Hello,

We make pool equipment for two large retail chains, who sell it under their own labels. They want a battery-powered robotic pool cleaner for private in-ground pools, as owners are tired of cables in the water. Plan for 20,000 a year. The chains reopen the price every spring, so this is a middle-of-the-market product: cost matters a lot, but a returned robot costs us more than a better part.

It must clean floor, walls and waterline in pools up to 10 x 5 m and 3 m deep. Many floors have slope breaks of up to 15 degrees. It must hold 2 kg of wet leaves, with at least 4 litres of room, and keep back sand of 0.2 mm. It lives in chlorinated water and strong sun. The chains' label sheet is already fixed: 14.4 V, 46 W on average, 2.5 hours a charge, IP68.

One person lifts it out, often an older one. Keep it under 10 kg dry. The grip must take 200 N, as it comes up full of water, and most of that water should be gone within 10 seconds. The owner empties it at the poolside with wet hands and no tools. Our dealers change worn parts with ordinary hand tools.

It ships in a carton of 450 x 450 x 330 mm inside.

We assemble and test ourselves. Around us we have the usual suppliers of this trade: sheet metal, turning and milling, plastics moulding and extrusion, rubber, die casting, springs, foam, cut textiles, circuit boards, motors and battery packs.

Please send us a concept that we can take to the chains.

Regards,
Product management

**Design reasoning**

I measure x from the centre plane, y rearward (the front axle is at y = 2) and z up from the floor, in mm.

**1. What the pool asks for**

- Area: floor and walls come to at most 50 + 30 × 3 = 140 m². A 312 mm brush at 0.19 m/s covers that in 39 minutes, so 2.5 hours allow more than three passes.
- Pressure: 3 m of water is 0.03 N/mm².
- Energy: 46 W × 2.5 h = 115 Wh.
- Lift: 200 N on the grip.

**2. Tracks, because of the slope breaks**

The intake's lip should run about 6 mm above the floor. Four wheels on axles 226 apart would ground it on a break of 2 × atan(6/113) = 6 degrees, and the brief has 15. A track carries the body over the edge. Its flat run lies at y = 76 to 139, with the intake at y = 110 to 131 between two guide rollers. The track also drives the front wheels, which saves a second gear train on each side.

Each track is endless TPU, 25 wide. It is moulded slightly short and stretched on, so there is no tensioner.

**3. Staying on the wall**

A 65 mm propeller draws water through floor slot and basket and throws it out of the top. I estimate 15 m³/h. Through the 35 cm² duct that is 1.2 m/s, and 4.2 kg/s × 1.2 = 5 N of thrust.

Foam floats bring the weight under water down to an estimated 0.45 kg, or 4.4 N. With a straight jet the tracks would need a friction of 4.4/5 = 0.88. So the outlet's slats tilt the jet 32 degrees rearward: 4.2 N press on the wall, 2.6 N push upward, and friction has to be only 1.8/4.2 = 0.43. The line of thrust then meets the floor at 225 − 274 × tan 32° = 54, between brush and first guide roller. A straight jet would push at y = 225, behind the flat run, and lift the nose.

**4. One dry box for motors and electronics**

Separately sealed motors and electronics would need four housings, with motor cables between them in the water. Instead two gear motors lie across one PC-ABS box, the pump motor stands in its middle and the controller sits on its cover. Three shafts leave, each through two lip seals. Water presses the cover onto its O-ring. The 4 mm cover sees 0.03 × 74²/8 ÷ (4²/6) = 8 N/mm², without counting its ribs.

**5. Drive, one side**

- Motor: 0.6 N·m at 150 rpm. A 17-tooth pinion on a 56-tooth gear gives 1.88 N·m after about 5 % loss, at 45 rpm.
- Pull: 1.88/0.040 = 47 N. The brush takes about 0.4/0.040 = 10 N and the climb a few newtons.
- Teeth: at the 2.5 N·m peak, 71 N on 7.4 mm of module 1.25 gives 71/(7.4 × 1.25 × 0.3) = 26 N/mm². Acetal yields at about 65, but how long the wet teeth last has to be tested.
- Structure: both axles sit in one ASA side frame, so one tool fixes the 45.8 mm between them. A loose acetal sleeve joins motor and drive shaft and takes up their offset.

**6. A brush that lets the robot steer**

The brush sits on the front axle and needs no motor. A one-piece roller would tie both tracks together, and the robot could not turn. So it parts off-centre: the left wheel turns the left and centre brushes, the right wheel the right one. A pilot in an acetal bush keeps the halves in line. The fins reach 48 mm from the axis, just to the floor. The brush is 312 wide and the intake only 166, so the end brushes' fins are slanted to sweep dirt inward as the robot drives forward. Slanted the other way, they would push it outward and leave it for the next lane, as they do when the robot backs. The two solid stainless hexagon shafts add 0.56 kg of ballast low at the front, which holds the brush down.

**7. Battery**

Eight 21700 cells of 5 Ah, 4S2P, give 14.4 × 10 = 144 Wh. Cells of 4 Ah cost less, but their 14.4 × 8 = 115 Wh would just reach 2.5 hours with a new, full pack and leave no reserve for ageing. A third string of them would give reserve too, but twelve cells in a row, with walls and the ends for gland and relief valve, need about 354 mm. Even a robot as wide as the carton leaves about 316. The pack has its own welded case under the nose. Two screws hold it from below, and its lead must be unplugged inside the body before it comes out.

**8. Emptying and lifting**

A filter under the floor would mean turning over a 9 kg robot. The basket therefore lifts out of the top, under a clear lid with a spring latch. A flap in its inlet keeps the dirt in when the pump stops.

The grip is a hollow about 30 mm deep behind the body. At its far edge, 200 N puts 200 × 85/44 = 386 N on the two rear screws, 193 N each. They run through the shell into the chassis, and 8.5 mm of full thread carries that at 1.7 N/mm², where ASA yields at about 25 in shear. Four flaps open 39 cm² of drain, and the pump sucks them shut in use.

**9. How the pieces are made**

- Body, side frames and side covers: injection-moulded ASA, for sun and chlorine. At 20,000 a year the tools pay. Main walls are 3.5 and the side covers 2.5, with 1 degree of draft and mostly 0.6 in holes.
- Wheels, guide rollers, pinions, couplings: moulded acetal, which runs wet on stainless steel.
- Lid: moulded clear PC. Basket: moulded PP with welded mesh.
- Brushes: moulded TPE sleeves, stretched over keyed PVC cores. The long core is extruded and sawn, the short one moulded.
- Meshes and silicone flaps: die-cut.
- Stub axles: headed. Driven shafts: machined from bar.
- Floats: moulded closed-cell foam. The two rear floats share one shape, turned over for the other side.
- Bought: motors, seals, cell pack, bushes, sealed connectors, clips, pins and screws.

**10. Leads**

Battery, button and charging leads plug into the box from outside. Their plugs have 4, 5 and 2 pins, so none fits another's socket on the box. Forks on the box hold the battery lead clear of the basket and the two slack loops clear of the propeller.

**11. Assembly and service**

1. Fit sockets, motors and seals to the box, close it, test it with air, then add propeller and duct.
2. Screw flaps and squeegee under the chassis, and the box into it.
3. Fit one side frame, the roller, then the other frame.
4. Fit wheels and guide rollers, stretch on the tracks, add covers and caps.
5. Fit the battery and the floats.
6. Do up the two cowl plugs, lower the shell and press the loops into their forks through the basket's mouth. Fit the handle.
7. Drop in the basket and pin on the lid.

For a new track, a dealer undoes one cover screw, lifts off the side cover and works the band off sideways. For a new brush, the front wheel and the side frame next to it come off as well.

**12. Check against the brief**

- Carton: met, at 402 × 367 × 290 in 450 × 450 × 330, which leaves at least 20 a side for padding.
- Under 10 kg: met at the declared 9 kg. The pieces add up to an estimated 7.8 kg, and the floats are sized for that. A robot that really weighs 9 kg could be up to 1.2 kg heavier under water and need more foam.
- 14.4 V: met. 46 W: to be tested.
- 2.5 hours: to be tested, together with the 46 W. On paper a new, full pack lasts 144/46 = 3.1 hours, and one aged to 80 % of its capacity still 2.5.
- Pool area: met on paper, with 39 of the 150 minutes, before turns and overlap.
- Walls: to be tested. Friction is the thin margin, and every 100 cm³ that leaves the water adds 1 N.
- Waterline: missed on paper. With the brush's axis at the surface, about 400 cm³ of nose float is out, and friction would have to be at least (4.4 + 4 − 2.6)/4.2 = 1.4, and more with half the brush and the nose's walls out too. Before release the jet must push harder and foam must move from the nose to behind the brush, both to be worked out against the 46 W and the balance on the floor.
- Slope breaks: met. The rigid underside lies above the tracks' lower run everywhere, so a break of 15 degrees can't ground it.
- 4 litres: met, with over 4.5 under the basket's cover. 2 kg of leaves: to be tested.
- 0.2 mm sand: missed at the joints. The mesh is 0.18, but 0.3 stays open between intake and basket, and 0.25 between the basket's rim and the lid. A soft lip round the intake's top and another on the lid's rib must close them before release. Their shape and stiffness have to be worked out: the latch leaves the lid 0.5 of play and the basket weighs almost nothing under water, so stiff lips would lift both and open the joints again.
- IP68 at 3 m: to be tested.
- Chlorinated water and sun: to be tested, above all on the acetal running gear.
- 200 N: to be tested. The rear screws hold, but the handle itself and the deck under its front edge are unproven.
- 10 seconds to drain: estimated at 6, to be tested.
- Emptying without tools: met, as latch, lid, bail and basket cover all open by hand. How easily wet or older hands manage them has to be tried.
- Service with hand tools: met for tracks, brushes and battery, with a cross-head screwdriver, a blade for the wheel caps and pliers for the clips.
- Price: not costed. Pieces and tools have to be quoted at 20,000 a year before the chains are given a figure.
- Few returns: not shown. The running life of shaft seals, tracks and gears has to be tested before release.

None of the changes named in this section is in the model yet: it still has the weaker jet and the foam in the nose, and it lacks both soft lips.

design.py (build123d, millimetres) builds the pieces and their assembly, and ends with product, the parts list, where each made piece names the folder of its shop programs. Its other words: bodies: what moves as one, the first standing still; joins: how the copies of a body hold; joints: a tree, each at 0 in the pose drawn; after: joints that move first; holds_by: the pair that keeps a setting, or hand, or load; stops: copies that meet at the end of a range; couples: gears, screws, belts and cables; rolls: how it runs on the floor; springs: their two ends; cables: drawn only; order: each copy with the way it comes from, and how far; show: about six seconds of the product at work; comes_out: pulls right out; along: threaded on before the wire is fixed; in_place: wound, tied or threaded where it sits; limbs: a latch, tab or flap that bends as part of its piece; yearly: how many are made in a year; spec: the ratings, loads, sizes and flows of such a product; drives: what moves each axis; tools: tool points with their payload. Part 1 of 3:

FILE: design.py
"""Cordless tracked pool cleaner. x runs across (the robot's left is +x), y rearward, z up."""

import functools
import math

from build123d import *


WALL, PLATE = 3.5, 3
DRAFT, FINE = 1, 0.6  # walls, holes
CORNER_R = 1.8  # where walls meet inside a moulding
SIDES = (1, -1)  # left, right

# Body outlines: half width, front y, rear y, front radius, rear radius, bow of the front, z at the front, slope
CREASE = (163, -38, 300, 55, 87, 1000, 127, 14)
RIM = (136, -14, 269, 46, 75, 1500, 219, 15)
SKIRT = (158, -31, 293, 52, 85, 1300, 98, 8.5)
KEEL = (156, -29, 290, 50, 83, 1300, 15, 0)
RIM_PLANE = Plane((0, RIM[1], RIM[6]), x_dir=(1, 0, 0)).rotated((RIM[7], 0, 0))

# Shell
RIM_WALL, REBATE, REBATE_GAP = 4, 1.5, (1, 2)  # the gap beside the lid, and in front of it
RIM_MARKS, RIM_MARK = [(17, 4.2), (80, 6.2)], (5, 1.4, 0.6)  # four shallow slots in the rim's front
SHOULDER_Y, SHOULDER_R, SHOULDER_FALL = 174, 40, 35
DECK_Z, DECK_Y, DECK_HALF = 248, 185, 118
FRONT_TOWER, FRONT_TOWER_Z = (106, 14), 200
REAR_TOWER = (58, 276)
CATCH_X, CATCH_W, CATCH_Y = 17, 6, (-3.6, 6.2)  # the latch's two hooks and their slots
MOUTH_GAP, MOUTH_LEAD = 0.8, 1.2  # round the basket

# Chassis
FLOOR_Z, FLOOR_KINK_Y, FLOOR_RISE = 19, 150, 13
TAIL, TAIL_LEAN, TAIL_R = (267.5, 64), 17, 20  # the tail keeps inside the tracks' rear curve until the robot stands over 70 degrees up a wall
ARCH_Y, ARCH_R = 57, 38
BAY_HALF, BAY_Y, BAY_VENT = 134, 92, (60, 85)
INTAKE_HALF, INTAKE_Y, INTAKE_TOP = 83, (110, 131), 68.2
GATE_PAD = (0, 102, FLOOR_Z - 1.6)
DRAIN, DRAIN_WINDOW, DRAIN_BAR, DRAIN_HINGE = (46, 48), (37, -9, 20), 3, (13, -18)  # a flap; its window's width, front and rear; its two screws
NOSE_DRAIN_Z = 108
DRAINS = [(s * x, y, z) for x, y, z in ((127, 122, FLOOR_Z), (45, 6, NOSE_DRAIN_Z)) for s in SIDES]  # two in the floor, two in the nose, which hangs lowest from the handle
FLUTE_HALF, FLUTE_Y, FLUTE_Z = 8, 271, 187
TOWER_D, BOSS_D = 11, 8.5
PILOT = {4.2: 3.35, 3.5: 2.8, 2.9: 2.3}  # for thread-forming screws
CLEAR = {4.2: 4.6, 3.5: 3.9, 2.9: 3.2, 3: 3.2}
SQUEEGEE_HALF, SQUEEGEE_Y, SQUEEGEE_DROP, SQUEEGEE_T = 100, (98, 149), 13, 2  # its rear lip stays almost 4 above the tracks' rising run
SQUEEGEE_SCREWS = [(-93, 104), (0, 142), (93, 104), (-80, 142), (80, 142)]
COLLAR_D, SQUEEZED, WASHER = 5, 0.8, (3.2, 9, 0.8)  # washers seat on collars, and leave rubber parts this share of their thickness

# Tracks: axle places are (y, z)
FRONT, REAR, APEX = (2, 48), (228, 70), (160, 128)
GUIDES = [(76, 22), (139, 22)]  # they hold the track 5 below the front wheel, so that it stands on the floor level with the brush's fins
WHEEL_R, GUIDE_R = 39, 18
WHEEL_POCKETS = 24
TRACK_X, TRACK_W, BAND = 188.5, 25, 2.7
TREADS, TREAD_H, TREAD_W, TREAD_L = 92, 1.3, (3, 2.2), 23.6
LUG_W, LUG_H, LUG_L = 7, 2.3, (4.8, 3.8)
LOOP = [(FRONT, WHEEL_R), (GUIDES[0], GUIDE_R), (GUIDES[1], GUIDE_R), (REAR, WHEEL_R), (APEX, GUIDE_R)]
STRETCH = 1.2  # the track is moulded this much short at both wheels and at the apex, so it runs under 0.8 % of strain
MOULDED = [((y + dy * STRETCH, z + dz * STRETCH), r) for ((y, z), r), (dy, dz) in zip(LOOP, ((1, 0), (0, 0), (0, 0), (-1, 0), (0, -1)))]
HUB_X, HUB_L, HUB_R, WEB = 175.3, 13.2, 8, 2.8
WEB_Z = HUB_L - WEB - 2
WHEEL_W, WHEEL_INNER_R, POCKET_W = 19.7, 34.6, 17.2
SHOULDER_W = TRACK_X - LUG_W / 2 - 0.5 - HUB_X  # from the hub's inner face to the lugs' path
CAP_R, CAP_X, CAP_DISH, CAP_EYE = 36, 195, 3.5, 10.4  # the middle lies at CAP_X, and the axle's end shows in its eye
CAP_RIBS, CAP_RIB_R, CAP_SWIRL = 44, (17, 34.5), 13
CAP_FINGERS, CAP_FINGER_W, CAP_CATCH, CAP_NOTCH = 4, 7, 15, (6, 1.2)
AXLE_D, AXLE_FLAT, AXLE_END_X, BORE_D = 9.85, 4.2, 194.7, 10.1
CLIP_D, CLIP_T, CLIP_OD, GROOVE_W = 8, 1, 16, 1.1  # DIN 6799 size 8
CLIP_X = HUB_X + HUB_L + 0.3
STUB_X, STUB_HEAD = 164, (15, 3)
BUSH = (10, 12, 7, 18, 1)  # bore, outside, length, flange, flange thickness

# Side frames and covers
FRAME_X, PLATE_X, FRAME_EDGE_R = (160.5, 174), 168.5, 4.5  # from the chassis to the wheels' bosses; the plate's outer face
FRAME_SCREWS = [(70, 92), (72, 55), (168, 49), (184, 89)]
ARM_END, APEX_COLLAR_D = (156, 119), 21
DRIVE_BOSS_X, BUSH_BOSS_D, APEX_DRUM_R, SCREW_CUP = 151, 18, 16, (15.5, 10.2)
COVER_X, COVER_T, COVER_DRAFT = (193, 198), 2.5, 4  # front and rear panel
COVER_STEP_Y, COVER_LOBE, COVER_BOSS = 120, (127, 33, 19), (76, 30, 17)
COVER_SCREW, COVER_PEGS, POST_X = (126, 75), [(58, 67), (176, 71)], 188

# Roller
# The fins, of 45 Shore A, reach 5 past the tracks round the front wheels and touch the floor. The jet's thrust folds them, and they scrub.
FIN_R, SLEEVE_R, CORE_R = FRONT[1], 33, 30
FINS, FIN_T, SLIT, SLIT_PITCH, FIN_TWIST, FIN_SLANT = 20, (1.6, 1), 5.5, 48.5, -34, -20
CENTRE_HALF, ROLLER_HALF, FLANGE_R = 85.5, 156, 38.5
END_X, EYELET = 86.5, (8, 4.5, 6)  # where the end brushes begin; their eyelets' outside, inside and distance from the end
HEX, KEY_W, KEY_H, SLEEVE_GRIP, CORE_WALL, CORE_WEB = 16, 8, 1, 0.7, 4, 3
# The roller parts between the centre and the right brush, so that each track turns the brush beside it.
# There the right shaft's pilot runs in a bush in the long core, and a washer keeps the cores apart
THRUST_WASHER, PILOT_L, PILOT_BUSH_L, PILOT_BORE = (10.5, 20, 2), 36, 36, 10
CORE_END_X = CENTRE_HALF - 0.5
RIGHT_CORE_X = CORE_END_X + THRUST_WASHER[2]

# Final drive: the pinion turns a gear on the rear wheel, which has nine of the track's lugs in mesh. Both axles sit in the side frame
MODULE, GEAR_TEETH, PINION_TEETH, GEAR_W, MESH_ANGLE = 1.25, 56, 17, 7.4, 120.5
CENTRES = MODULE * (GEAR_TEETH + PINION_TEETH) / 2 + 0.15  # room for the moulding's scatter
MOTOR = (REAR[0] + CENTRES * math.cos(math.radians(MESH_ANGLE)), REAR[1] + CENTRES * math.sin(math.radians(MESH_ANGLE)))
COUPLING_X, COUPLING_L, COUPLING_D = 128.5, 20, (13.6, 15.6)
DRIVE_SHAFT_X = (COUPLING_X + COUPLING_L / 2 + 0.5, 186.5)
MOTOR_X, MOTOR_SHAFT, MOTOR_FLAT, MOTOR_SHAFT_L = 111, 8, 3, 27
MOTOR_RING, MOTOR_PILOT = 31, 12  # 37 mm gearhead face: M3 on a 31 circle
SEAL_OD, SEAL_W, SEAL_GRIP, SEAL_LEAD = 16, 5, 0.2, 0.8  # bore 16 H8 (DIN 3760); the seal's rubber skin is oversize
SEAL_SEAT = 2 * SEAL_W + SEAL_LEAD  # two seals on each shaft, with grease between them

# Motor box and pump
BOX_HALF, BOX_Y, BOX_Z, BOX_R, BOX_WALL = 116.5, (179.5, 253), (68, 153), 9, 4
BOX_FLANGE, BOX_FLANGE_T, BOX_SEAT_X = 10, 4.5, 117
BOX_RIBS = (-76, -38, 0, 38, 76)
BOX_MOUNTS = [(s * 120, y) for s in SIDES for y in (BOX_Y[0] - 3.5, BOX_Y[1] + 3.5)]
BOX_SCREWS = [(x, y) for x in (-95, -57, -19, 19, 57, 95) for y in (BOX_Y[0] - 6.2, BOX_Y[1] + 6.2)] + [(s * (BOX_HALF + 6.2), 231) for s in SIDES]
CORD_D, CORD_GROOVE = 3, (3.9, 2.35)
PUMP_Y, PUMP_Z, PUMP_D, PUMP_L, PUMP_SHAFT, PUMP_FLAT, PUMP_SHAFT_L = 225, 193, 42, 60, 6, 2.5, 36
IMPELLER_R, IMPELLER_Z, IMPELLER_HUB, BLADES, BLADE_SPAN, BLADE_LEAD = 32.5, 208.5, 13, 3, 95, 48
DUCT_Z, DUCT_R, DUCT_WALL, DUCT_POST_X = 212, IMPELLER_R + 1, 2.5, 44
SOCKET_AT, LEAD_SOCKET_AT, ELECTRODE_AT = (31, 199.5), (66, 233.5), (62, 205)  # each nut has 14 to the wall, for a 19 mm socket
BOARD, BOARD_Y, BOARD_Z, BOARD_HOLES = (150, 58, 1.6), 216.5, 76, (69, 23)
PLUGS = {"battery": (14, -22), "left motor": (12, -8), "right motor": (-12, -8), "pump": (0, 21), "button": (54, 21), "charger": (-54, 21), "electrodes": (30, 21)}
BATTERY_LEAD_D, SLACK_LEAD_D = 6, 5
BATTERY_FORK, SLACK_FORK = (106, BOX_Y[0] - 1, BOX_Z[1] + 4), (80, 214, BOX_Z[1] + 13)  # where the leads are clipped to the box
FORK_T, FORK_PRONG, FORK_LIP = 2, 2, 0.2
FLOAT_X, FLOAT_Y = (87, 120), (184, 251)
NOSE_FLOAT = {120: (154, -27, 50, 46, 3, 1000), FRONT_TOWER_Z: (141, -15, 50, 44, 3, 1300)}  # its outline at two heights
NOSE_RIBS, NOSE_STOP = (-85, 0, 85), 14  # it stands on these, against their upstands
NOSE_GAP = 8  # between it and the basket's front mesh
GLAND_THREAD = 10

# Battery under the nose. It lies higher than the chassis' floor, so that 21 mm are free from the brush to the intake
CELL_D, CELL_L, CELLS, CELL_PITCH = 21.7, 71, 8, 22.2  # 21700 cells at their largest, 4S2P, in holders
CASE_HALF, CASE_Y, CASE_Z, CASE_TOP, CASE_WALL = 95, (57, 90), 27, 111, 3
CASE_STEP, CASE_GLAND_X, CASE_SCREW_X = (132.5, 69), 115.5, 145
CASE_MID, PACK_HALF, PACK_W, CASE_RIB_H = sum(CASE_Y) / 2, CELLS * CELL_PITCH / 2 + 0.4, 23, 3

# Lid and latch, measured on the rim's plane: along its slope, and above it
LID_FOOT = (128.5, 10.5, 204, 45, 20, 1500, -REBATE, 0)
LID_TOP = (122.5, 24, 202.5, 46, 18, 1500, 15.5, 0)
LID_WALL, LID_EDGE_R, LID_BOSS = 2.8, 5, (110, 13)
ARCH, ARCH_RISE = (42, 165, 215), 3.5  # behind the tab the top arches up, and falls again to the hinge
PANEL, PANEL_W, PANEL_RISE = (79, 45, 34), 14.5, 1.9  # half width, front and corner radius of the flatter middle panel
LID_RIB, LID_RIB_T, LID_OPEN_HALF = (116.5, 31.6, 196.8, 38, 13), 1.6, 113
HINGE, KNUCKLE_R, LID_OPENS = (208, 14), 3.5, 192.8  # it folds right back, onto the handle
PIN_D, PIN_RIDGE, PIN_L = 3, 3.2, 12  # grooved pins, in holes of their nominal size
EAR_X, KNUCKLE_X = (54, 59), (59.5, 83)
NOTCH_HALF, NOTCH_BACK, NOTCH_FOOT = 56, 29.5, 1
LATCH_HALF, LATCH_LIP, LATCH_TOP, LATCH_SLOT_X = 55, (1, 25), 16.3, 33.5
LATCH_DIMPLE = (19, 6)
LATCH_PIVOT, LATCH_OPENS, APRON, APRON_LEAN, APRON_FOOT = (21.5, 8.5), 15, 11.4, 0.39, -0.8
HOOK, BARB, HOOK_W, HOOK_ROOT, HOOK_TIP = (16.2, 19.2), 2.1, -RIM_WALL - 0.5, APRON_FOOT - 0.2, (17, -10.5)
TAB_HALF, TAB_SPAN, TAB_TOP, TAB_EAR_X = 24, (27, 40.4), 19.5, (9.6, 13.6)
LATCH_PIN_L = 2 * CATCH_X + CATCH_W
SPRING_U, SPRING_SEATS, SPRING_D, SPRING_WIRE, SPRING_FREE = 26.1, (1.2, 11.2), 5, 0.7, 12.1  # upright, behind the pin
SPRING_PEG, SPRING_ROOM = (SPRING_D - 2 * SPRING_WIRE - 0.6, 1.8), 4
HINGE_AT = RIM_PLANE.from_local_coords((0, *HINGE))

# Cowl and handle
COWL_HALF, COWL_Y, COWL_TOP, COWL_BULGE_R = 114, (187, 230.5), 277, 42
COWL_SCREW, PANEL_AT = (96, 208), (62, 208)  # the button on the left, the charging socket on the right
CHARGE_Z = COWL_TOP - 5  # the socket's cap stays under the open lid
WELL_D, COWL_VENTS = 27, [(x, 222) for x in (-78, 46, 78)]
LOUVRE, LOUVRES = (6, 32, 6, 1.8), range(-5, 6)  # depth, slant, pitch, thickness
HANDLE_PLAN, HANDLE_TOP, HANDLE_CROWN = [(110, 232), (120.5, 279), (119.5, 321)], 285, 3600  # its top is crowned with this radius
HANDLE_KNEE_R, HANDLE_CORNER_R, HANDLE_EDGE_R, HANDLE_LIP, HANDLE_WAIST_Y = 50, 10, 3, (4, 1.2), 284
HANDLE_LUG, HANDLE_SCOOP, HANDLE_SCREW = (246, 276), (252.5, 17), (98, 242)
HANDLE_VENTS, HANDLE_VENT_Y = (-74, -40, -14, 14, 40, 74), 310

# Basket: its cover and the bail's grip show through the lid
BASKET = (116, 19, 175, 32, 12)  # half width, front y, rear y, front and rear radius at its mouth
BASKET_WALL, BASKET_Z, BASKET_BACK_DRAFT, BASKET_FLANGE = 2.5, (31, 267), 2.5, 3.5
BASKET_TOP = BASKET_WALL - REBATE  # above the rim's plane
SHELF_GAP, SUMP_Y = 9, 99
THROAT_HALF, THROAT_Y, THROAT_Z = 91, (104, 143), 71
FLAP_T, FLAP_SCREWS = 1.5, [(x, 137.5) for x in (-65, 0, 65)]
FLAP, FLAP_Y = (178, 40, 3), 125
MESH_T, MESH_R, MESH_SUNK = 0.3, 4, 0.4
BAIL_PIVOT, BAIL_W, BAIL_T, BAIL_HALF, BAIL_REACH = (122, -7), 13, 4, BASKET[0] - 4, 83
BAIL_ARM, BAIL_R, BAIL_EYE, BAIL_GRIP = 6, 30, (7, 100), (46, 9)  # the eye's diameter and inner end; the grip's half width and height
BAIL_UPRIGHT, BAIL_SWINGS = 90 + RIM[7], 125
BAIL_PIN_X, BAIL_PIN_HEAD = BASKET[0] + 0.3, (5.2, 1.8)  # ISO 8746; it bottoms in the bail with its head 0.5 off the basket
TOP_PIVOT, TOP_OPENS, TOP_REAR, TOP_HALF, TOP_GAP = (178, -5.5), 113, 188, BAIL_HALF + 0.6, 1.2  # the cover, which lies flush in the basket's mouth
TOP_RIBS, TOP_BAR_U, TOP_RIB_W = (-54, 0, 54), 103, 6  # its grid: three ribs along the slope, and a bar across it
TOP_MESH, TOP_MESH_U = (198, 125, 17), 120
TOP_WEB_T, TOP_WEB_FOOT = 1.8, -8.5  # webs under the grid stiffen it and carry the mesh


def polar(r, angle):
    return r * math.cos(math.radians(angle)), r * math.sin(math.radians(angle))


def lean(height, angle=DRAFT):
    return abs(height) * math.tan(math.radians(angle))


def both(x, y):
    return [(s * x, y) for s in SIDES]


def plan(half, front, rear, r_front, r_rear, bow=0):
    """A rounded outline, symmetric about x = 0; its front may be bowed with the radius bow."""
    turn = math.degrees(math.asin((half - r_front) / (bow - r_front))) if bow else 0
    fore = Vector(half - r_front, front + (bow - polar(bow - r_front, turn)[0] if bow else r_front))
    aft = Vector(half - r_rear, rear - r_rear)
    right = [*(fore + polar(r_front, a) for a in (turn - 90, -45, 0)), *(aft + polar(r_rear, a) for a in (0, 45, 90))]
    p = right + [Vector(-v.X, v.Y) for v in reversed(right)]
    nose = Edge.make_three_point_arc(p[11], (0, front), p[0]) if bow else Edge.make_line(p[11], p[0])
    corners = [Edge.make_three_point_arc(*p[k:k + 3]) for k in (0, 3, 6, 9)]
    flanks = [Edge.make_line(*p[k:k + 2]) for k in (2, 5, 8)]
    return Face(Wire([nose, corners[0], flanks[0], corners[1], flanks[1], corners[2], flanks[2], corners[3]]))


def slope_of(row):
    return Plane((0, row[1], row[6]), x_dir=(1, 0, 0)).rotated((row[7], 0, 0))


def height_on(row, y):
    return row[6] + (y - row[1]) * math.tan(math.radians(row[7]))


def section(row, inset=0):
    """One of the body's outlines on its sloping plane."""
    half, front, rear, r_front, r_rear, bow, _, slope = row
    length = (rear - front) / math.cos(math.radians(slope))
    return slope_of(row) * plan(half - inset, inset, length - inset, r_front - inset, r_rear - inset, bow)


def between(a, b, share):
    return tuple(u + (v - u) * share for u, v in zip(a, b))


def peg(x, y, d, root, tip, draft=DRAFT):
    """A boss or a cored hole along z: d across at its tip, wider toward its root."""
    base = Plane((x, y, root), z_dir=(0, 0, tip - root), x_dir=(1, 0, 0))
    if not draft:
        return Solid.make_cylinder(d / 2, abs(tip - root), base)
    return Solid.make_cone(d / 2 + lean(tip - root, draft), d / 2, abs(tip - root), base)


def pilot(x, y, screw, mouth, floor):
    return peg(x, y, PILOT[screw] - 2 * lean(floor - mouth, FINE), mouth, floor, FINE)


def clearance(x, y, screw, root, tip):
    return peg(x, y, CLEAR[screw], root, tip, FINE)


def block(half, front, rear, r, root, tip, x=0, draft=DRAFT):
    """A rib, pad or pocket along z: these sizes at its tip, larger toward its root."""
    def ring(z, g):
        if r:
            return plan(half + g, front - g, rear + g, r + g, r + g).outer_wire().moved(Location((x, 0, z)))
        return Wire.make_polygon([(x - half - g, front - g, z), (x + half + g, front - g, z), (x + half + g, rear + g, z), (x - half - g, rear + g, z)])
    return Solid.make_loft([ring(root, lean(tip - root, draft)), ring(tip, 0)], ruled=True)


def crowned(solid, radius):
    """A pad or pocket with the edges round its top rounded."""
    return solid.fillet(radius, solid.faces().sort_by(Axis.Z)[-1].edges())


def nearest(shape, *points):
    """The edges that pass nearest to these points, on both sides of the robot."""
    return list({shape.edges().sort_by_distance((s * x, y, z))[0]: None for x, y, z in points for s in SIDES})


def rod(y, z, d, root, tip, draft=0):
    """Like peg, along x."""
    return Plane.YZ * peg(y, z, d, root, tip, draft)


def across(points, x0, x1):
    """A prism along x on a polygon of (y, z)."""
    return Solid.extrude(Face(Wire.make_polygon([(x0, y, z) for y, z in points])), (x1 - x0, 0, 0))


def lathe(points):
    """A polygon of (r, z), to be revolved about z."""
    return Face(Wire.make_polygon([(r, 0, z) for r, z in points]))


def flatted(d, flat):
    """A shaft's section with one flat, which looks toward +x."""
    with BuildSketch() as shape:
        Circle(d / 2)
        with Locations((flat, 0)):
            Rectangle(d, d, align=(Align.MIN, Align.CENTER), mode=Mode.SUBTRACT)
    return shape.sketch


def bore(d, z0, z1, flat=None, at=(0, 0)):
    """A bore cored from both ends, so that it is d across in its middle; with flat, it drives a flatted shaft."""
    rings = [(z0, lean(z1 - z0, FINE) / 2), ((z0 + z1) / 2, 0), (z1, lean(z1 - z0, FINE) / 2)]
    if flat:
        return Solid.make_loft([flatted(d + 2 * g, flat + g).wire().moved(Location((*at, z))) for z, g in rings], ruled=True)
    return Solid.revolve(lathe([(0, z0), *[(d / 2 + g, z) for z, g in rings], (0, z1)]), 360, Axis.Z).moved(Location((*at, 0)))


def wraps(circles):
    """For a band round the circles: each one's centre, radius, and the angles at which the band meets and leaves it."""
    leaves = []
    for (a, ra), (b, rb) in zip(circles, circles[1:] + circles[:1]):
        leaves.append(math.degrees(math.atan2(b[1] - a[1], b[0] - a[0]) - math.acos((ra - rb) / math.dist(a, b))))
    return [(Vector(c), r, leaves[k - 1], leaves[k - 1] + (leaves[k] - leaves[k - 1]) % 360) for k, (c, r) in enumerate(circles)]


def band_edges(circles, grow=0):
    arcs = [[c + polar(r + grow, a) for a in (meet, (meet + leave) / 2, leave)] for c, r, meet, leave in wraps(circles)]
    return [e for arc, after in zip(arcs, arcs[1:] + arcs[:1]) for e in (Edge.make_three_point_arc(*arc), Edge.make_line(arc[2], after[0]))]


def hull(circles, grow=0, z=0):
    return Face(Wire(band_edges(circles, grow))).moved(Location((0, 0, z)))


def stations(count):
    """Even places along the track's neutral line, x pointing out of the loop."""
    edges = band_edges(MOULDED, BAND / 2)
    length = sum(e.length for e in edges)
    for k in range(count):
        s = k * length / count
        for e in edges:
            if s <= e.length:
                way = e.tangent_at(s / e.length)
                yield Location(e.position_at(s / e.length), math.degrees(math.atan2(-way.X, way.Y)))
                break
            s -= e.length


LUGS = round(sum(e.length for e in band_edges(LOOP, BAND / 2)) / (2 * math.pi * (WHEEL_R + BAND / 2) / WHEEL_POCKETS))


def wheel_turn(index):
    """The angle of the lug that lies in the middle of an end wheel's wrap."""
    centre, r, meet, leave = wraps(LOOP)[index]
    middle = centre + polar(r, (meet + leave) / 2)
    lug = min((s.position for s in stations(LUGS)), key=lambda p: (p - middle).length) - centre
    return math.degrees(math.atan2(lug.Y, lug.X))


# Shell and chassis

def top_profile(rim_wall=0, deck_wall=0):
    """The profile of the shell's top: the rim's slope, the round shoulder, the deck."""
    drop = rim_wall / math.cos(math.radians(RIM[7]))
    crest = Vector(SHOULDER_Y, height_on(RIM, SHOULDER_Y) - drop)
    centre = crest + polar(SHOULDER_R, RIM[7] - 90)
    fall, deck = centre + polar(SHOULDER_R, 90 - SHOULDER_FALL), DECK_Z - deck_wall
    foot = (fall.X + (fall.Y - deck) / math.tan(math.radians(SHOULDER_FALL)), deck)
    with BuildSketch(Plane.YZ) as profile:
        with BuildLine():
            RadiusArc(crest, fall, SHOULDER_R)
            Polyline(fall, foot, (350, deck), (350, 0), (-60, 0), (-60, height_on(RIM, -60) - drop), crest)
        make_face()
        fillet(profile.vertices().sort_by_distance((*foot, 0))[0], 20 + deck_wall)
    return profile.sketch


@functools.cache
def shell_form(wall=0):
    """The shell's outside, or with a wall the room in it."""
    inset = wall * 1.05
    with BuildPart() as form:
        loft([section(CREASE, inset), section(between(CREASE, RIM, 1.05), inset)], ruled=True)
        extrude(top_profile(RIM_WALL if wall else 0, wall), amount=200, both=True, mode=Mode.INTERSECT)
        upper = [e for e in form.edges() if min(slope_of(CREASE).to_local_coords(v.center()).Z for v in e.vertices()) > 10]
        fillet([e for e in upper if e.geom_type != GeomType.LINE], CORNER_R if wall else 2.5)
        recess = block(DECK_HALF + wall, DECK_Y - wall, 350, 4 + wall, 305, DECK_Z - wall)
        add(recess.fillet(CORNER_R + wall, recess.faces().sort_by(Axis.Z)[0].edges()), mode=Mode.SUBTRACT)
    return form.part


def basket_plan(grow, z=0):
    half, front, rear, r_front, r_rear = BASKET
    return plan(half + grow, front - grow, rear + grow, r_front + grow, r_rear + grow).moved(Location((0, 0, z)))


def mouth_ring(grow, w):
    """The basket's outline where it passes the height w above the rim."""
    return Solid.extrude(basket_plan(grow, 190), (0, 0, 90)).split(RIM_PLANE.offset(w), Keep.BOTTOM).faces().sort_by(Axis.Z)[-1].outer_wire()


def make_shell():
    under_deck = DECK_Z - WALL
    with BuildPart() as shell:
        add(shell_form())
        add(shell_form(WALL), mode=Mode.SUBTRACT)
        # rebate for the lid, mouth for the basket, slots for the latch
        side, front = REBATE_GAP
        extrude(RIM_PLANE.offset(-REBATE) * plan(LID_FOOT[0] + side, LID_FOOT[1] - front, 240, LID_FOOT[3] + side, 2, LID_FOOT[5]), amount=5, dir=RIM_PLANE.z_dir, mode=Mode.SUBTRACT)
        extrude(basket_plan(MOUTH_GAP, 200), amount=80, dir=(0, 0, 1), mode=Mode.SUBTRACT)
        add(Solid.make_loft([mouth_ring(MOUTH_GAP + MOUTH_LEAD - up, up - RIM_WALL) for up in (-1, MOUTH_LEAD + 0.3)], ruled=True), mode=Mode.SUBTRACT)  # leads the basket out
        for _, y, z in (rim_point(*BAIL_PIVOT), rim_point(*TOP_PIVOT)):  # ways for the heads of the basket's pins
            add([block(MOUTH_GAP + BAIL_PIN_HEAD[1], y - 4.5, y + 4.5, 0, z + 13, z - 2, s * BAIL_PIN_X) for s in SIDES], mode=Mode.SUBTRACT)
        add([block(CATCH_W / 2 + 0.6, *CATCH_Y, 0, RIM[6] + 15, RIM[6] - 9, s * CATCH_X, 0) for s in SIDES], mode=Mode.SUBTRACT)
        width, length, depth = RIM_MARK
        for x, u in RIM_MARKS:
            _, y, z = rim_point(u, 0)
            add([block(width / 2, y - length / 2, y + length / 2, 0, z + 1, z - depth, s * x) for s in SIDES], mode=Mode.SUBTRACT)
        gate = height_on(CREASE, CREASE[2])  # a flat land for the gate
        add(across([(CREASE[2] - 2, height_on(CREASE, CREASE[2] - 2)), (CREASE[2], gate), (CREASE[2] - 0.05, gate + 2.6), (CREASE[2] - 2, gate + 2.8)], -5, 5))
        # screw wells that stand on the chassis' front towers; their ribs hold the nose float down
        ledge = height_on(RIM, FRONT_TOWER[1])
        add([peg(x, y, 13, ledge + 5, FRONT_TOWER_Z).split(RIM_PLANE.offset(-RIM_WALL + 1), Keep.BOTTOM) for x, y in both(*FRONT_TOWER)])
        add([block(0.7, y - 18, y, 0, ledge + 5, FRONT_TOWER_Z, x, FINE) & shell_form(WALL / 2).split(RIM_PLANE.offset(-RIM_WALL + 1), Keep.BOTTOM) for x, y in both(*FRONT_TOWER)])
        add([peg(x, y, 9, ledge + 5, FRONT_TOWER_Z + WALL) for x, y in both(*FRONT_TOWER)], mode=Mode.SUBTRACT)
        add([clearance(x, y, 4.2, FRONT_TOWER_Z + WALL, FRONT_TOWER_Z) for x, y in both(*FRONT_TOWER)], mode=Mode.SUBTRACT)
        # deck: bosses for cowl and handle, which also hold the floats; outlet; ways for the plugs of button and socket
        bosses = both(*COWL_SCREW) + both(*HANDLE_SCREW)
        add([peg(x, y, BOSS_D, under_deck + 1, DECK_Z - 16) for x, y in bosses])
        add([pilot(x, y, 4.2, DECK_Z, DECK_Z - 14) for x, y in bosses], mode=Mode.SUBTRACT)
        with BuildSketch(Plane.XY.offset(DECK_Z)):
            with Locations((0, PUMP_Y)):
                Circle(DUCT_R + DUCT_WALL + 0.7)
            with Locations(*both(*PANEL_AT)):
                Circle(9)
            with Locations(*both(*REAR_TOWER)):
                Circle(CLEAR[4.2] / 2)
        extrude(amount=-WALL, taper=DRAFT, mode=Mode.SUBTRACT)
    return shell.part


def floor_z(y):
    return FLOOR_Z + lean(max(y - FLOOR_KINK_Y, 0), FLOOR_RISE)


def nose_z(y):
    """The underside over roller and battery."""
    return height_on(SKIRT, y) + 0.5


@functools.cache
def chassis_form(wall=0):
    """The chassis' outside, or with a wall the room in it."""
    with BuildPart() as form:
        loft([section(row, wall) for row in (KEEL, SKIRT, CREASE)], ruled=True)
        with BuildSketch(Plane.YZ) as below:  # the roller's arch, the rising floor and the tail
            arch, top = ARCH_Y + wall, (ARCH_Y + wall - lean(90), nose_z(ARCH_Y + wall) + wall)
            tail = Axis((TAIL[0] - wall / math.cos(math.radians(TAIL_LEAN)), TAIL[1]), polar(1, 90 - TAIL_LEAN))
            heel = tail.intersect(Axis((FLOOR_KINK_Y, FLOOR_Z + wall), polar(1, FLOOR_RISE)))
            high = heel + tail.direction * 200
            Polygon((-60, 0), (350, 0), (350, high.Y), high, heel, (FLOOR_KINK_Y, FLOOR_Z + wall), (arch, FLOOR_Z + wall), top, (-60, nose_z(-60) + wall), align=None)
            fillet(below.vertices().sort_by_distance((*top, 0))[0], ARCH_R + wall)
            fillet(below.vertices().sort_by_distance(heel)[0], TAIL_R - wall)
        extrude(amount=200, both=True, mode=Mode.SUBTRACT)
        r = CORNER_R + wall
        bay = block(BAY_HALF + wall - lean(100), -50, BAY_Y + wall - lean(100), 3 + wall, 5, 130)
        add(crowned(bay.split(slope_of(SKIRT).moved(Location((0, 0, 0.8 + wall))), Keep.BOTTOM), r), mode=Mode.SUBTRACT)
        add(crowned(block(CREASE[0] + 20, 0, CASE_Y[1] + 5.5 + wall, 0, 5, CASE_Z + wall), r), mode=Mode.SUBTRACT)  # seats for the battery's ends
        half, reach = DRAIN[0] / 2 + 1.5 + wall, DRAIN[1] / 2 + 1.5 + wall  # level seats for the nose's drain flaps
        add([crowned(block(half, y - reach, y + reach, 4 + wall, z - 15, z + wall, x), r - 0.5) for x, y, z in DRAINS[2:]], mode=Mode.SUBTRACT)
        add([crowned(block(FLUTE_HALF + wall, FLUTE_Y - wall, 330, 4 + wall, 5, FLUTE_Z + wall, x, 0.6), r) for x, _ in both(*REAR_TOWER)], mode=Mode.SUBTRACT)
    return form.part


def chassis_room():
    """The room in the chassis, rounded where its floor, nose, flutes and arch meet the walls."""
    side, floor, nose = KEEL[0] - WALL, FLOOR_Z + WALL, nose_z(SKIRT[1]) + WALL
    corners = [[(0, CASE_Y[1] + 9, floor), (side, DRAINS[0][1], floor), (side, BOX_Y[0], floor_z(BOX_Y[0]) + WALL)], [(0, BAY_Y + WALL, CASE_Z + WALL)],
               [(0, SKIRT[1] + 2, nose)], [(DRAINS[2][0], SKIRT[1] + 8, nose + 1)],
               [(REAR_TOWER[0] + s * (FLUTE_HALF + WALL), TAIL[0] + lean(z - TAIL[1], TAIL_LEAN) - WALL, z) for s in SIDES for z in (120, 160)]]
    arch = [(side + 1, ARCH_Y - 6, nose - 10), (side + 2, ARCH_Y - ARCH_R + 8, nose + 6)]
    with BuildPart() as room:
        add(chassis_form(WALL))
        for points in corners:
            fillet(nearest(room, *points), CORNER_R)
        fillet(nearest(room, *arch), 1)
    return room.part


def make_chassis():
    inside = FLOOR_Z + WALL
    with BuildPart() as chassis:
        add(chassis_form())
        add(chassis_room(), mode=Mode.SUBTRACT)
        # floor ribs under the motor box
        rise = Plane((0, FLOOR_KINK_Y, FLOOR_Z + 1), x_dir=(1, 0, 0)).rotated((FLOOR_RISE, 0, 0))
        add([block(0.9, *BOX_Y, 0, FLOOR_Z, BOX_Z[0] - BOX_WALL, x, 0.6).split(rise, Keep.TOP) for x in BOX_RIBS])
        # ribs that reach up into the shell, centre it and take its side loads off the towers
        for s in SIDES:
            for rib in (block(1, -40, -22, 0, 97, 132.5, s * 104), block(7, 54, 56, 0, 72, 155, s * 158, 0.6), block(1, REAR_TOWER[1], 305, 0, FLUTE_Z, 217, s * REAR_TOWER[0])):
                add([rib & chassis_form(1), rib & shell_form(WALL + 0.25)])
        # hollow towers for the shell and the motor box
        towers = [(x, y, nose_z(y), FRONT_TOWER_Z) for x, y in both(*FRONT_TOWER)] + [(x, y, FLUTE_Z, DECK_Z - WALL) for x, y in both(*REAR_TOWER)]
        towers += [(x, y, floor_z(y), BOX_Z[0] - BOX_WALL) for x, y in BOX_MOUNTS]
        add([peg(x, y, TOWER_D, foot + WALL / 2, top) for x, y, foot, top in towers[:4]])
        add([peg(x, y, TOWER_D, foot, top) & chassis_form(1) for x, y, foot, top in towers[4:]])
        add([peg(x, y, TOWER_D - 4, foot - 3, top - 14) for x, y, foot, top in towers], mode=Mode.SUBTRACT)
        add([pilot(x, y, 4.2, top, top - 14) for x, y, foot, top in towers], mode=Mode.SUBTRACT)
        # intake with its chimney, and the drains
        add(block(INTAKE_HALF + 2, INTAKE_Y[0] - 2, INTAKE_Y[1] + 2, 6, inside - 1, INTAKE_TOP, draft=0.6))
        fillet(nearest(chassis, (0, INTAKE_Y[0] - 2.5, inside)), 1)
        add(block(INTAKE_HALF, *INTAKE_Y, 4, FLOOR_Z, INTAKE_TOP, draft=0.6), mode=Mode.SUBTRACT)
        width, front, rear = DRAIN_WINDOW
        add([block((width - DRAIN_BAR) / 4, y + front, y + rear, 2, z, z + WALL, x + s * (width + DRAIN_BAR) / 4) for x, y, z in DRAINS for s in SIDES], mode=Mode.SUBTRACT)
        # blind bosses for battery, drain flaps and squeegee
        under = [(p, 4.2, CASE_Z, CASE_Z, 14) for p in both(CASE_SCREW_X, CASE_MID)] + [(p, 2.9, face, seat, 9) for p, face, seat in FLOOR_COLLARS]
        add([peg(*p, 2 * d, face + WALL - 1, face + deep + 2) for p, d, face, _, deep in under] + [peg(*p, COLLAR_D, face + 1, seat) for p, face, seat in FLOOR_COLLARS])
        add([pilot(*p, d, mouth, face + deep) for p, d, face, mouth, deep in under], mode=Mode.SUBTRACT)
        add(peg(*GATE_PAD[:2], 8, FLOOR_Z + 1, GATE_PAD[2], 20))  # a pad for the sprue
        # ribs under the nose float, air holes in the roof of the battery's bay, and the battery lead's way
        stop = BASKET[1] - NOSE_GAP + 0.3
        add([block(0.9, y, stop + 4, 0, SKIRT[6], min(NOSE_FLOAT) + up, x, FINE) & chassis_form(1) for x in NOSE_RIBS for y, up in ((-20, 0), (stop, NOSE_STOP))])
        add([peg(x, y, 3, nose_z(y) - 1, nose_z(y) + WALL + 2) for x, y in both(*BAY_VENT)], mode=Mode.SUBTRACT)
        add(peg(CASE_GLAND_X + 1.7, CASE_MID - 0.3, 17.8, nose_z(CASE_MID) - 3, nose_z(CASE_MID) + WALL + 3), mode=Mode.SUBTRACT)
        # bosses for the side frames, and the holes that locate their drive bosses
        for s in SIDES:
            add([rod(y, z, BOSS_D + 1, s * (KEEL[0] - 0.5), s * (FRAME_X[1] - WALL), DRAFT) for y, z in FRAME_SCREWS])
            add([Plane.YZ * pilot(y, z, 4.2, s * (FRAME_X[1] - WALL), s * (FRAME_X[1] - 17.5)) for y, z in FRAME_SCREWS], mode=Mode.SUBTRACT)
            add(rod(*MOTOR, BUSH_BOSS_D + 0.4, s * FRAME_X[1], s * DRIVE_BOSS_X, DRAFT), mode=Mode.SUBTRACT)
    return chassis.part


def grommet_place():
    return Location((CASE_GLAND_X + 1.7, CASE_MID, nose_z(CASE_MID) + 0.3), (SKIRT[7], 0, 0))


def make_drain_flap():  # sucked shut in use, it swings open about its screwed edge when the robot is lifted out
    with BuildPart() as flap:
        with BuildSketch():
            RectangleRounded(*DRAIN, 3)
            with Locations(*both(*DRAIN_HINGE)):
                Circle(COLLAR_HOLE / 2, mode=Mode.SUBTRACT)
        extrude(amount=FLAP_T)
    return flap.part


def make_squeegee():  # narrows the gap to the floor beside and behind the intake
    front, rear = SQUEEGEE_Y
    with BuildPart() as squeegee:
        add(block(SQUEEGEE_HALF, front - 30, rear, 8, 0, -SQUEEGEE_DROP))
        add(block(SQUEEGEE_HALF - 2, front - 28, rear - 2, 6, -SQUEEGEE_DROP, -SQUEEGEE_T), mode=Mode.SUBTRACT)
        add(block(SQUEEGEE_HALF - 12.5, front - 20, rear - 12.5, 4, 1, -3, draft=0), mode=Mode.SUBTRACT)
        split(bisect_by=Plane.XZ.offset(-front), keep=Keep.BOTTOM)
        with Locations(*SQUEEGEE_SCREWS):
            Hole(COLLAR_HOLE / 2)
    return squeegee.part


def make_nose_float():  # with the rear floats it leaves 0.45 kg under water, on the front of the tracks' flat run
    foot, top = NOSE_FLOAT
    with BuildPart() as foam:
        loft([Plane.XY.offset(z) * plan(*outline) for z, outline in NOSE_FLOAT.items()], ruled=True)
        add([block(BASKET[0] + 1, BASKET[1] - NOSE_GAP, 120, 30, top, foot), *[peg(x, y, 15, top, foot) for x, y in both(*FRONT_TOWER)]], mode=Mode.SUBTRACT)
    return foam.part


def make_float():  # closed-cell foam between motor box and deck
    middle, height = sum(FLOAT_X) / 2, DECK_Z - WALL - BOX_Z[1]
    with BuildPart() as foam:
        add(block((FLOAT_X[1] - FLOAT_X[0]) / 2 - lean(height / 2), FLOAT_Y[0] + lean(height / 2), FLOAT_Y[1] - lean(height / 2), 5, 0, height / 2, middle))
        add([peg(x, y, BOSS_D + 0.2, height / 2, height / 2 - 15) for x, y in (COWL_SCREW, HANDLE_SCREW)], mode=Mode.SUBTRACT)
        mirror(about=Plane.XY)  # turned over, it serves the other side
    return foam.part


# Cowl and handle

def cowl_form(wall=0):
    top, spread = COWL_TOP - wall, lean(COWL_TOP - DECK_Z)
    with BuildPart() as form:
        add(block(COWL_HALF - wall - spread, COWL_Y[0] + wall + spread, COWL_Y[1] - wall - spread, 0, DECK_Z, top))
        fillet(form.faces().sort_by(Axis.Z)[-1].edges().filter_by(Axis.Y), 13 - wall)
        if wall:
            fillet(form.faces().sort_by(Axis.Z)[-1].edges().filter_by(Axis.X), CORNER_R)
        bulge = peg(0, PUMP_Y, 2 * (COWL_BULGE_R - wall), DECK_Z, top)
        add(bulge.split(Plane.XZ.offset(-PUMP_Y + 10), Keep.BOTTOM))
    return form.part


def louvre(k):
    """The section of one slat: front and rear at its foot, rear and front at its top."""
    depth, slant, pitch, t = LOUVRE
    run = lean(depth, slant)
    y = PUMP_Y + k * pitch - run
    return [(y, COWL_TOP - depth), (y + t, COWL_TOP - depth), (y + t + run, COWL_TOP), (y + run, COWL_TOP)]

def make_hinge_cowl():
    under, outlet_d = COWL_TOP - WALL, 2 * DUCT_R - 0.6
    y, z = HINGE_AT.Y, HINGE_AT.Z
    with BuildPart() as cowl:
        add(cowl_form())
        add(cowl_form(WALL), mode=Mode.SUBTRACT)
        # the hinge strip keeps close to the pins, so that the lid's rear edge swings over it
        strip = [(COWL_Y[0] + lean(under - DECK_Z), under), (y + 7.3, under), (y + 7.1, z - 4), (y + 4.6, z - 1.5), (y + 4.2, z + 2.2), (y + 1.8, z + 2.2), (y + 1.8, z - 3.4), (y + 4.2, z - 6)]
        add(across(strip, -EAR_X[0] + 0.5, EAR_X[0] - 0.5))
        for s in SIDES:
            x0, x1 = s * KNUCKLE_X[0], s * KNUCKLE_X[1]
            add([across(strip, x0, x1), rod(y, z, 2 * KNUCKLE_R, x0, x1), across([(y, z), (y, z - KNUCKLE_R), (y + 2.5, z - KNUCKLE_R - 0.1), (y + 2.5, z)], x0, x1)])
            add(rod(y, z, PIN_D, x0, x1), mode=Mode.SUBTRACT)
        # outlet sleeve. Its slats turn the jet rearward, so that the thrust meets the floor or wall between roller and guide rollers
        add(peg(0, PUMP_Y, 2 * (DUCT_R + DUCT_WALL), under + 1, DECK_Z, FINE))
        add(peg(0, PUMP_Y, outlet_d, DECK_Z, COWL_TOP, FINE), mode=Mode.SUBTRACT)
        add([across(louvre(k), -outlet_d, outlet_d) & peg(0, PUMP_Y, outlet_d + 2, DECK_Z, COWL_TOP + 1, 0) for k in LOUVRES])
        # a well for the charging socket, and holes for two M16 panel parts
        add(peg(*CHARGE_AT, WELL_D + 5, under + 1, CHARGE_Z - WALL))
        add([peg(*CHARGE_AT, WELL_D, COWL_TOP, CHARGE_Z), peg(*CHARGE_AT, 16.2, CHARGE_Z, CHARGE_Z - WALL), peg(*PANEL_AT, 16.2, COWL_TOP, under)], mode=Mode.SUBTRACT)
        # two slots drain the well, 4 below the socket's mouth; three holes let the air out
        x, y = CHARGE_AT
        add([block(1.1, y - 3, y + 3, 0, CHARGE_Z + 1, CHARGE_Z - WALL - 1, x + s * (WELL_D / 2 - 1.7)) for s in SIDES], mode=Mode.SUBTRACT)
        add([peg(x, y, 3, COWL_TOP, under) for x, y in COWL_VENTS], mode=Mode.SUBTRACT)
        add([peg(x, y, 13, under + 1, DECK_Z) for x, y in both(*COWL_SCREW)])
        add([peg(x, y, 9, COWL_TOP, DECK_Z + WALL) for x, y in both(*COWL_SCREW)], mode=Mode.SUBTRACT)
        add([clearance(x, y, 4.2, DECK_Z + WALL, DECK_Z) for x, y in both(*COWL_SCREW)], mode=Mode.SUBTRACT)
    return cowl.part


def handle_profile(wall):
    """All that lies under the handle's top: the low lug in front, the round scoop, the crown."""
    front, rear, (lug_y, lug_z), (scoop_y, scoop_r) = HANDLE_PLAN[0][1], HANDLE_PLAN[2][1] + 15, HANDLE_LUG, HANDLE_SCOOP
    turns = {(front + lean(lug_z - DECK_Z), lug_z): 8, HANDLE_LUG: 3, (scoop_y, HANDLE_TOP): scoop_r}
    with BuildSketch(Plane.YZ) as profile:
        Polygon((rear, DECK_Z - 15), (rear, HANDLE_TOP), *reversed(turns), (front - lean(15), DECK_Z - 15), align=None)
        for point, radius in turns.items():
            fillet(profile.vertices().sort_by_distance((*point, 0))[0], radius)
        if wall:
            offset(amount=-wall)
    crown = Axis((0, 0, HANDLE_TOP - HANDLE_CROWN), (0, 1, 0))
    return Solid.make_loft([profile.sketch.face().outer_wire().rotate(crown, angle) for angle in (-2.5, 0, 2.5)])


def handle_ring(z, inset):
    g = inset + lean(z - DECK_Z)
    (x0, y0), (x1, y1), (x2, y2) = HANDLE_PLAN
    half = [(2 * x0 - x1 - g, 2 * y0 - y1), (x1 - g, y1), (x2 - g, y2 - g)]
    ring = Face(Wire.make_polygon([(x, y, z) for x, y in half] + [(-x, y, z) for x, y in reversed(half)]))
    for row, radius in ((-1, HANDLE_CORNER_R), (1, HANDLE_KNEE_R)):
        ring = ring.fillet_2d(radius - g, ring.vertices().group_by(Axis.Y)[row])
    return ring


@functools.cache
def handle_form(wall=0):
    with BuildPart() as form:
        loft([handle_ring(z, 1.15 * wall) for z in (DECK_Z, HANDLE_TOP + 1)], ruled=True)
        add(handle_profile(wall), mode=Mode.INTERSECT)
        walls = form.faces().filter_by(lambda f: abs(f.normal_at().Z) < 0.05 and f.normal_at().Y > -0.5)
        rim = [e for f in walls for e in f.edges() if e.bounding_box().max.Z > DECK_Z + 1 and sum(e in w.edges() for w in walls) == 1]
        fillet(rim, CORNER_R if wall > 1 else HANDLE_EDGE_R)
        add(peg(0, PUMP_Y, 2 * (COWL_BULGE_R + 1.2 + wall), HANDLE_TOP + 2, DECK_Z - 1), mode=Mode.SUBTRACT)
        if wall == WALL:
            fillet(nearest(form, (0, PUMP_Y + COWL_BULGE_R + wall, HANDLE_TOP - wall)), CORNER_R)
    return form.part


def handle_waist():
    """The heights between which the rear wall is set back."""
    return DECK_Z + HANDLE_LIP[0] - 1, HANDLE_TOP - HANDLE_LIP[0] - 1.5


def make_handle():
    (half, rear), knee, (low, high), deep = HANDLE_PLAN[2], HANDLE_PLAN[1][1], handle_waist(), HANDLE_LIP[1]
    wells = both(*REAR_TOWER) + both(*HANDLE_SCREW)
    with BuildPart() as handle:
        add(handle_form())
        with BuildPart() as panels:  # raised panel on each flank
            loft([handle_ring(z, -0.6) for z in (DECK_Z, HANDLE_TOP)], ruled=True)
            add(handle_profile(HANDLE_EDGE_R + 0.4), mode=Mode.INTERSECT)
            add([block(half - 14, 220, 330, 0, DECK_Z - 1, 290, draft=0), block(130, knee, 330, 0, 290, DECK_Z - 1)], mode=Mode.SUBTRACT)
        with BuildPart(mode=Mode.SUBTRACT) as waist:  # behind the panels the wall is set back between two beads
            add(block(130, HANDLE_WAIST_Y, 330, 0, low, high, draft=0))
            loft([handle_ring(z, inset) for z, inset in ((low, -0.3), (low + 2, deep), (high - 2, deep), (high, -0.3))], ruled=True, mode=Mode.SUBTRACT)
        add(handle_form(WALL), mode=Mode.SUBTRACT)
        # slots along its highest edge let the air out as it sinks
        add([block(8, HANDLE_VENT_Y - 1.5, HANDLE_VENT_Y + 1.5, 1.2, HANDLE_TOP + 0.5, HANDLE_TOP - WALL - 2, x) for x in HANDLE_VENTS], mode=Mode.SUBTRACT)
        # screw wells, and ribs on each side of the finger grip
        add([peg(x, y, 13, HANDLE_TOP, DECK_Z) & handle_form(1.5) for x, y in wells])
        add([block(0.9, REAR_TOWER[1] + 5.5, rear, 0, HANDLE_TOP, DECK_Z + 2, x, 0.5) & handle_form(1.5) for x, _ in both(*REAR_TOWER)])
        add([peg(x, y, 9, HANDLE_TOP + 1, DECK_Z + WALL) for x, y in wells], mode=Mode.SUBTRACT)
        add([clearance(x, y, 4.2, DECK_Z + WALL, DECK_Z) for x, y in wells], mode=Mode.SUBTRACT)
    return handle.part


# Lid and latch

def arched(w, rise):
    """All that lies under an arch along the lid, which starts at the height w."""
    start, crest, end = ARCH
    with BuildSketch(Plane.YZ) as profile:
        with BuildLine():
            Spline((start, w), (crest, w + rise), (end, w + rise / 3), tangents=((1, 0), (1, -rise / 35)))
            Polyline((end, w + rise / 3), (end, -5), (0, -5), (0, w), (start, w))
        make_face()
    return Solid.extrude(profile.sketch.face().moved(Location((-140, 0, 0))), (280, 0, 0))


@functools.cache
def lid_form(wall=0):
    half, front, r = PANEL
    with BuildPart() as form:
        loft([section(LID_FOOT, wall * 1.15), section(between(LID_FOOT, LID_TOP, 1.25), wall * 1.15)], ruled=True)
        add(arched(LID_TOP[6] - wall, ARCH_RISE), mode=Mode.INTERSECT)
        fillet(form.edges().filter_by(lambda e: e.bounding_box().min.Z > 5), LID_EDGE_R - wall)
        # the middle panel lies in a sloping step, and runs out at the hinge
        step = [plan(half + g, front - g, 260, r + g, 20).outer_wire().moved(Location((0, 0, PANEL_W - wall + up))) for up in (-4, 8) for g in [1.3 * up + 0.35 * wall]]
        add(Solid.make_loft(step, ruled=True) - arched(PANEL_W - wall, PANEL_RISE), mode=Mode.SUBTRACT)
        add(block(NOTCH_HALF + wall, -10, NOTCH_BACK + wall, 0, 20, -3), mode=Mode.SUBTRACT)
    return form.part


def make_lid():
    under, crest = PANEL_W - LID_WALL, LID_TOP[6] + ARCH_RISE
    u, w = HINGE
    half, front, rear, r_front, r_rear = LID_RIB
    def rib(inset, way):
        return Solid.make_loft([plan(half - g, front + g, rear - g, r_front - g, r_rear - g).outer_wire().moved(Location((0, 0, z))) for z in (NOTCH_FOOT + 0.25, 20) for g in [inset + way * lean(z, FINE)]], ruled=True)
    with BuildPart() as lid:
        add(lid_form())
        add(lid_form(LID_WALL), mode=Mode.SUBTRACT)
        # the notch's wall clears the basket's flange; the back is open so that the basket lifts past it
        add(block(NOTCH_HALF + 5, 22, NOTCH_BACK + 5, 0, -3, NOTCH_FOOT + 0.25, draft=0), mode=Mode.SUBTRACT)
        add(block(LID_OPEN_HALF, rear - 1, u, 0, -3, under - 2, draft=12), mode=Mode.SUBTRACT)
        # a rib inside the skirt closes on the basket's rim and holds it down
        add((rib(0, -1) - rib(LID_RIB_T, 1)) & lid_form(1))
        for inset in (0, LID_RIB_T):
            fillet(nearest(lid, (half - inset, rear / 2, under + 3), (0, rear - inset, under + 1)), LID_RIB_T / 2)
        # gate boss with its ring and pip
        add([peg(0, LID_BOSS[0], LID_BOSS[1] - 2, PANEL_W, crest - 1.6, 45), peg(0, LID_BOSS[0], 5, crest - 2, crest, 20)])
        with Locations((0, LID_BOSS[0], crest - 1.6)):
            Torus(4, 0.7, mode=Mode.SUBTRACT)
        for s in SIDES:  # hinge ears
            x0, x1 = s * EAR_X[0], s * EAR_X[1]
            add([rod(u, w, 2 * KNUCKLE_R, x0, x1), across([(u, w + KNUCKLE_R), (u - 4, w + KNUCKLE_R), (u - 10, under + 2), (u - 7, w - KNUCKLE_R), (u, w - KNUCKLE_R)], x0, x1)])
            add(rod(u, w, PIN_D + 0.25, x0, x1), mode=Mode.SUBTRACT)
    return lid.part


def apron(w, behind=0):
    """A point on the latch's leaning front, or behind it."""
    return APRON + APRON_LEAN * w + behind, w


def make_latch():  # lifting its lip swings the hooks forward, and the same pull then lifts the lid
    under = LATCH_TOP - PLATE
    with BuildPart() as latch:
        front, rear = LATCH_LIP
        add(across([(front, under + 0.2), (front, LATCH_TOP - 0.3), (rear, LATCH_TOP), (rear, under + 0.1), apron(under, 2.5), apron(APRON_FOOT, 2.5), apron(APRON_FOOT), apron(under)], -LATCH_HALF, LATCH_HALF))
        fillet(nearest(latch, (0, *apron(under)), (0, *apron(under, 2.5))), 1.2)
        with BuildSketch() as lip:
            Polygon(*both(LATCH_HALF - 0.3, front)[::-1], *both(LATCH_HALF, rear), align=None)
            fillet(lip.vertices().group_by(Axis.Y)[0], 10)
        extrude(amount=20, mode=Mode.INTERSECT)
        fillet([e for e in latch.faces().sort_by(Axis.Z)[-1].edges() if e.center().Y < rear - 1], 1.2)
        add([block(1.6, 5, 20, 0, -REBATE, 4.6, x, 0) for x, _ in both(LATCH_SLOT_X, 0)], mode=Mode.SUBTRACT)
        add(peg(0, LATCH_DIMPLE[0], LATCH_DIMPLE[1] - 1, LATCH_TOP + 0.2, LATCH_TOP - 0.28, 45), mode=Mode.SUBTRACT)
        # two cheeks grip the pin and end in hooks. These catch under the shell's rim just ahead of the pin, so a pull on the lid can't open them
        face, back = HOOK
        tip, low = HOOK_TIP
        cheek = [apron(APRON_FOOT, 1), apron(APRON_FOOT, 2.5), (face, HOOK_ROOT), HOOK_TIP, (tip + 1, low + 0.05), (back + BARB, HOOK_W - 0.8), (back + BARB, HOOK_W - 0.03), (back, HOOK_W), (back, 0),
                 (rear, 5.5), (rear, under + 0.5), apron(under + 0.5, 1)]
        for x, _ in both(CATCH_X, 0):
            add(across(cheek, x - CATCH_W, x + CATCH_W) & Plane.ZX * block(20, x - CATCH_W / 2 + 0.15, x + CATCH_W / 2 - 0.15, 0, APRON, rear, 0, FINE))
            add(rod(*LATCH_PIVOT, PIN_D, x - CATCH_W, x + CATCH_W), mode=Mode.SUBTRACT)
        # a tongue behind the pin is the spring's upper seat
        seat, end = SPRING_SEATS[1], SPRING_U + 2
        tongue = across([apron(seat, 1), (end, seat), (end, under - 0.1), (rear, under), (rear, under + 0.5), apron(under + 0.5, 1)], -SPRING_ROOM, SPRING_ROOM)
        add(tongue & Plane.ZX * block(20, 1 - SPRING_ROOM, SPRING_ROOM - 1, 0, APRON, end, 0, FINE))
        add(peg(0, SPRING_U, SPRING_PEG[0], seat, seat - SPRING_PEG[1]))
    return latch.part


def opened(point):
    """Where a point of the latch lies when the lip is lifted all the way."""
    moved = Vector(LATCH_PIVOT) + (Vector(point) - Vector(LATCH_PIVOT)).rotate(Axis.Z, -LATCH_OPENS)
    return moved.X, moved.Y


def make_latch_tab():  # the black tab on the lid carries the latch's pin and spring
    u, w = LATCH_PIVOT
    front, rear = TAB_SPAN
    back, shelf = front + 0.3, SPRING_SEATS[0]
    # The ears stop the latch both ways: their toes meet its apron when it is shut, their tops meet its lip when it is open.
    roof = [opened((LATCH_LIP[1] - d, LATCH_TOP - PLATE + 0.1 - d / 60)) for d in (0, 2.5)]
    ear = [apron(1.5, 2.5), (back + 1, 1.5), (back + 1, roof[0][1] - 0.5), *roof, (u - 1, w + 3.7), (u - 3, w + 2.1), (u - 3.8, w), apron(3.5, 2.5)]
    with BuildPart() as tab:
        with BuildSketch(Plane.XY.offset(LID_TOP[6])):
            with Locations((0, (front + rear) / 2 - 0.25)):
                RectangleRounded(2 * TAB_HALF, rear - front - 0.5, 4)
        extrude(amount=TAB_TOP - LID_TOP[6], taper=2)
        fillet(tab.faces().sort_by(Axis.Z)[-1].edges(), 1)
        add(block(TAB_HALF - 2.2, front + 2, rear - 2.5, 2, TAB_TOP + 1, TAB_TOP - 0.4, draft=10), mode=Mode.SUBTRACT)  # its sunk face
        add(across([(back, shelf - 2), (NOTCH_BACK - 0.03, shelf - 2), (NOTCH_BACK + 0.25, LID_TOP[6] + 1), (back, LID_TOP[6] + 1)], -TAB_EAR_X[1], TAB_EAR_X[1]))
        for s in SIDES:  # the pin turns freely in the ears
            x0, x1 = s * TAB_EAR_X[0], s * TAB_EAR_X[1]
            add(across(ear, x0, x1))
            add(rod(u, w, PIN_D + 0.3, x0, x1), mode=Mode.SUBTRACT)
        # a window for the spring, whose sill is its lower seat
        add(block(SPRING_ROOM, front, NOTCH_BACK + 1, 0, shelf, LID_TOP[6], draft=0), mode=Mode.SUBTRACT)
        add(block(SPRING_ROOM, SPRING_U - SPRING_D / 2 - 0.4, back + 1, 0, shelf, shelf - 2, draft=0))
        add(peg(0, SPRING_U, SPRING_PEG[0], shelf, shelf + SPRING_PEG[1]))
    return tab.part


def make_latch_spring():
    with BuildPart() as spring:
        with BuildSketch():
            Circle(SPRING_D / 2)
            Circle(SPRING_D / 2 - SPRING_WIRE, mode=Mode.SUBTRACT)
        extrude(amount=SPRING_SEATS[1] - SPRING_SEATS[0])
    return spring.part


# Basket

def basket_wall(z, wall=0):
    """Half width, front y and rear y of the basket at a height."""
    side, back = ((BASKET_Z[1] - z) * lean(1, draft) for draft in (FINE, BASKET_BACK_DRAFT))
    return BASKET[0] - wall - side, BASKET[1] + wall + side, BASKET[2] - wall - back


@functools.cache
def basket_form(wall=0):
    with BuildPart() as form:
        low, high = BASKET_Z[0] + wall, BASKET_Z[1] + 20
        (x0, front0, rear0), (x1, front1, rear1) = basket_wall(low, wall), basket_wall(high, wall)
        add(across([(front0, low), (rear0, low), (rear1, high), (front1, high)], -130, 130))
        extrude(Plane.ZX * Face(Wire.make_polygon([(low, -x0), (high, -x1), (high, x1), (low, x0)])), amount=200, both=True, mode=Mode.INTERSECT)
        for end, radius in ((0, BASKET[3]), (-1, BASKET[4])):
            fillet(form.edges().filter_by(lambda e: e.bounding_box().size.Z > 200).group_by(Axis.Y)[end], radius - wall)
        gap, sump = SHELF_GAP + wall, SUMP_Y + wall  # it steps over the chassis' nose
        add(across([(0, 5), (sump, 5), (sump - lean(120), nose_z(sump) + gap), (0, nose_z(0) + gap)], -130, 130), mode=Mode.SUBTRACT)
        add(block(THROAT_HALF + wall - 2, THROAT_Y[0] + 2.8 - wall, THROAT_Y[1] + wall - 2, 3 + wall, 20, THROAT_Z - BASKET_WALL + wall), mode=Mode.SUBTRACT)
    return form.part


def mesh_panels():
    """For each kind of panel: its places on the walls (z outward), its width and height, and its windows across and up."""
    front, back, side = basket_wall(168), basket_wall(153), basket_wall(172)
    return {"front": ([Location((0, front[1], 168), (90 + 0.6, 0, 0))], 150, 84, 3, 2),
            "rear": ([Location((0, back[2], 153), (-90 - BASKET_BACK_DRAFT, 0, 0))], 192, 216, 4, 4),
            "side": ([Location((s * side[0], 104.5, 172), (0, s * (90 + 0.6), 0)) * Rotation(0, 0, 90) for s in SIDES], 100, 84, 2, 2)}
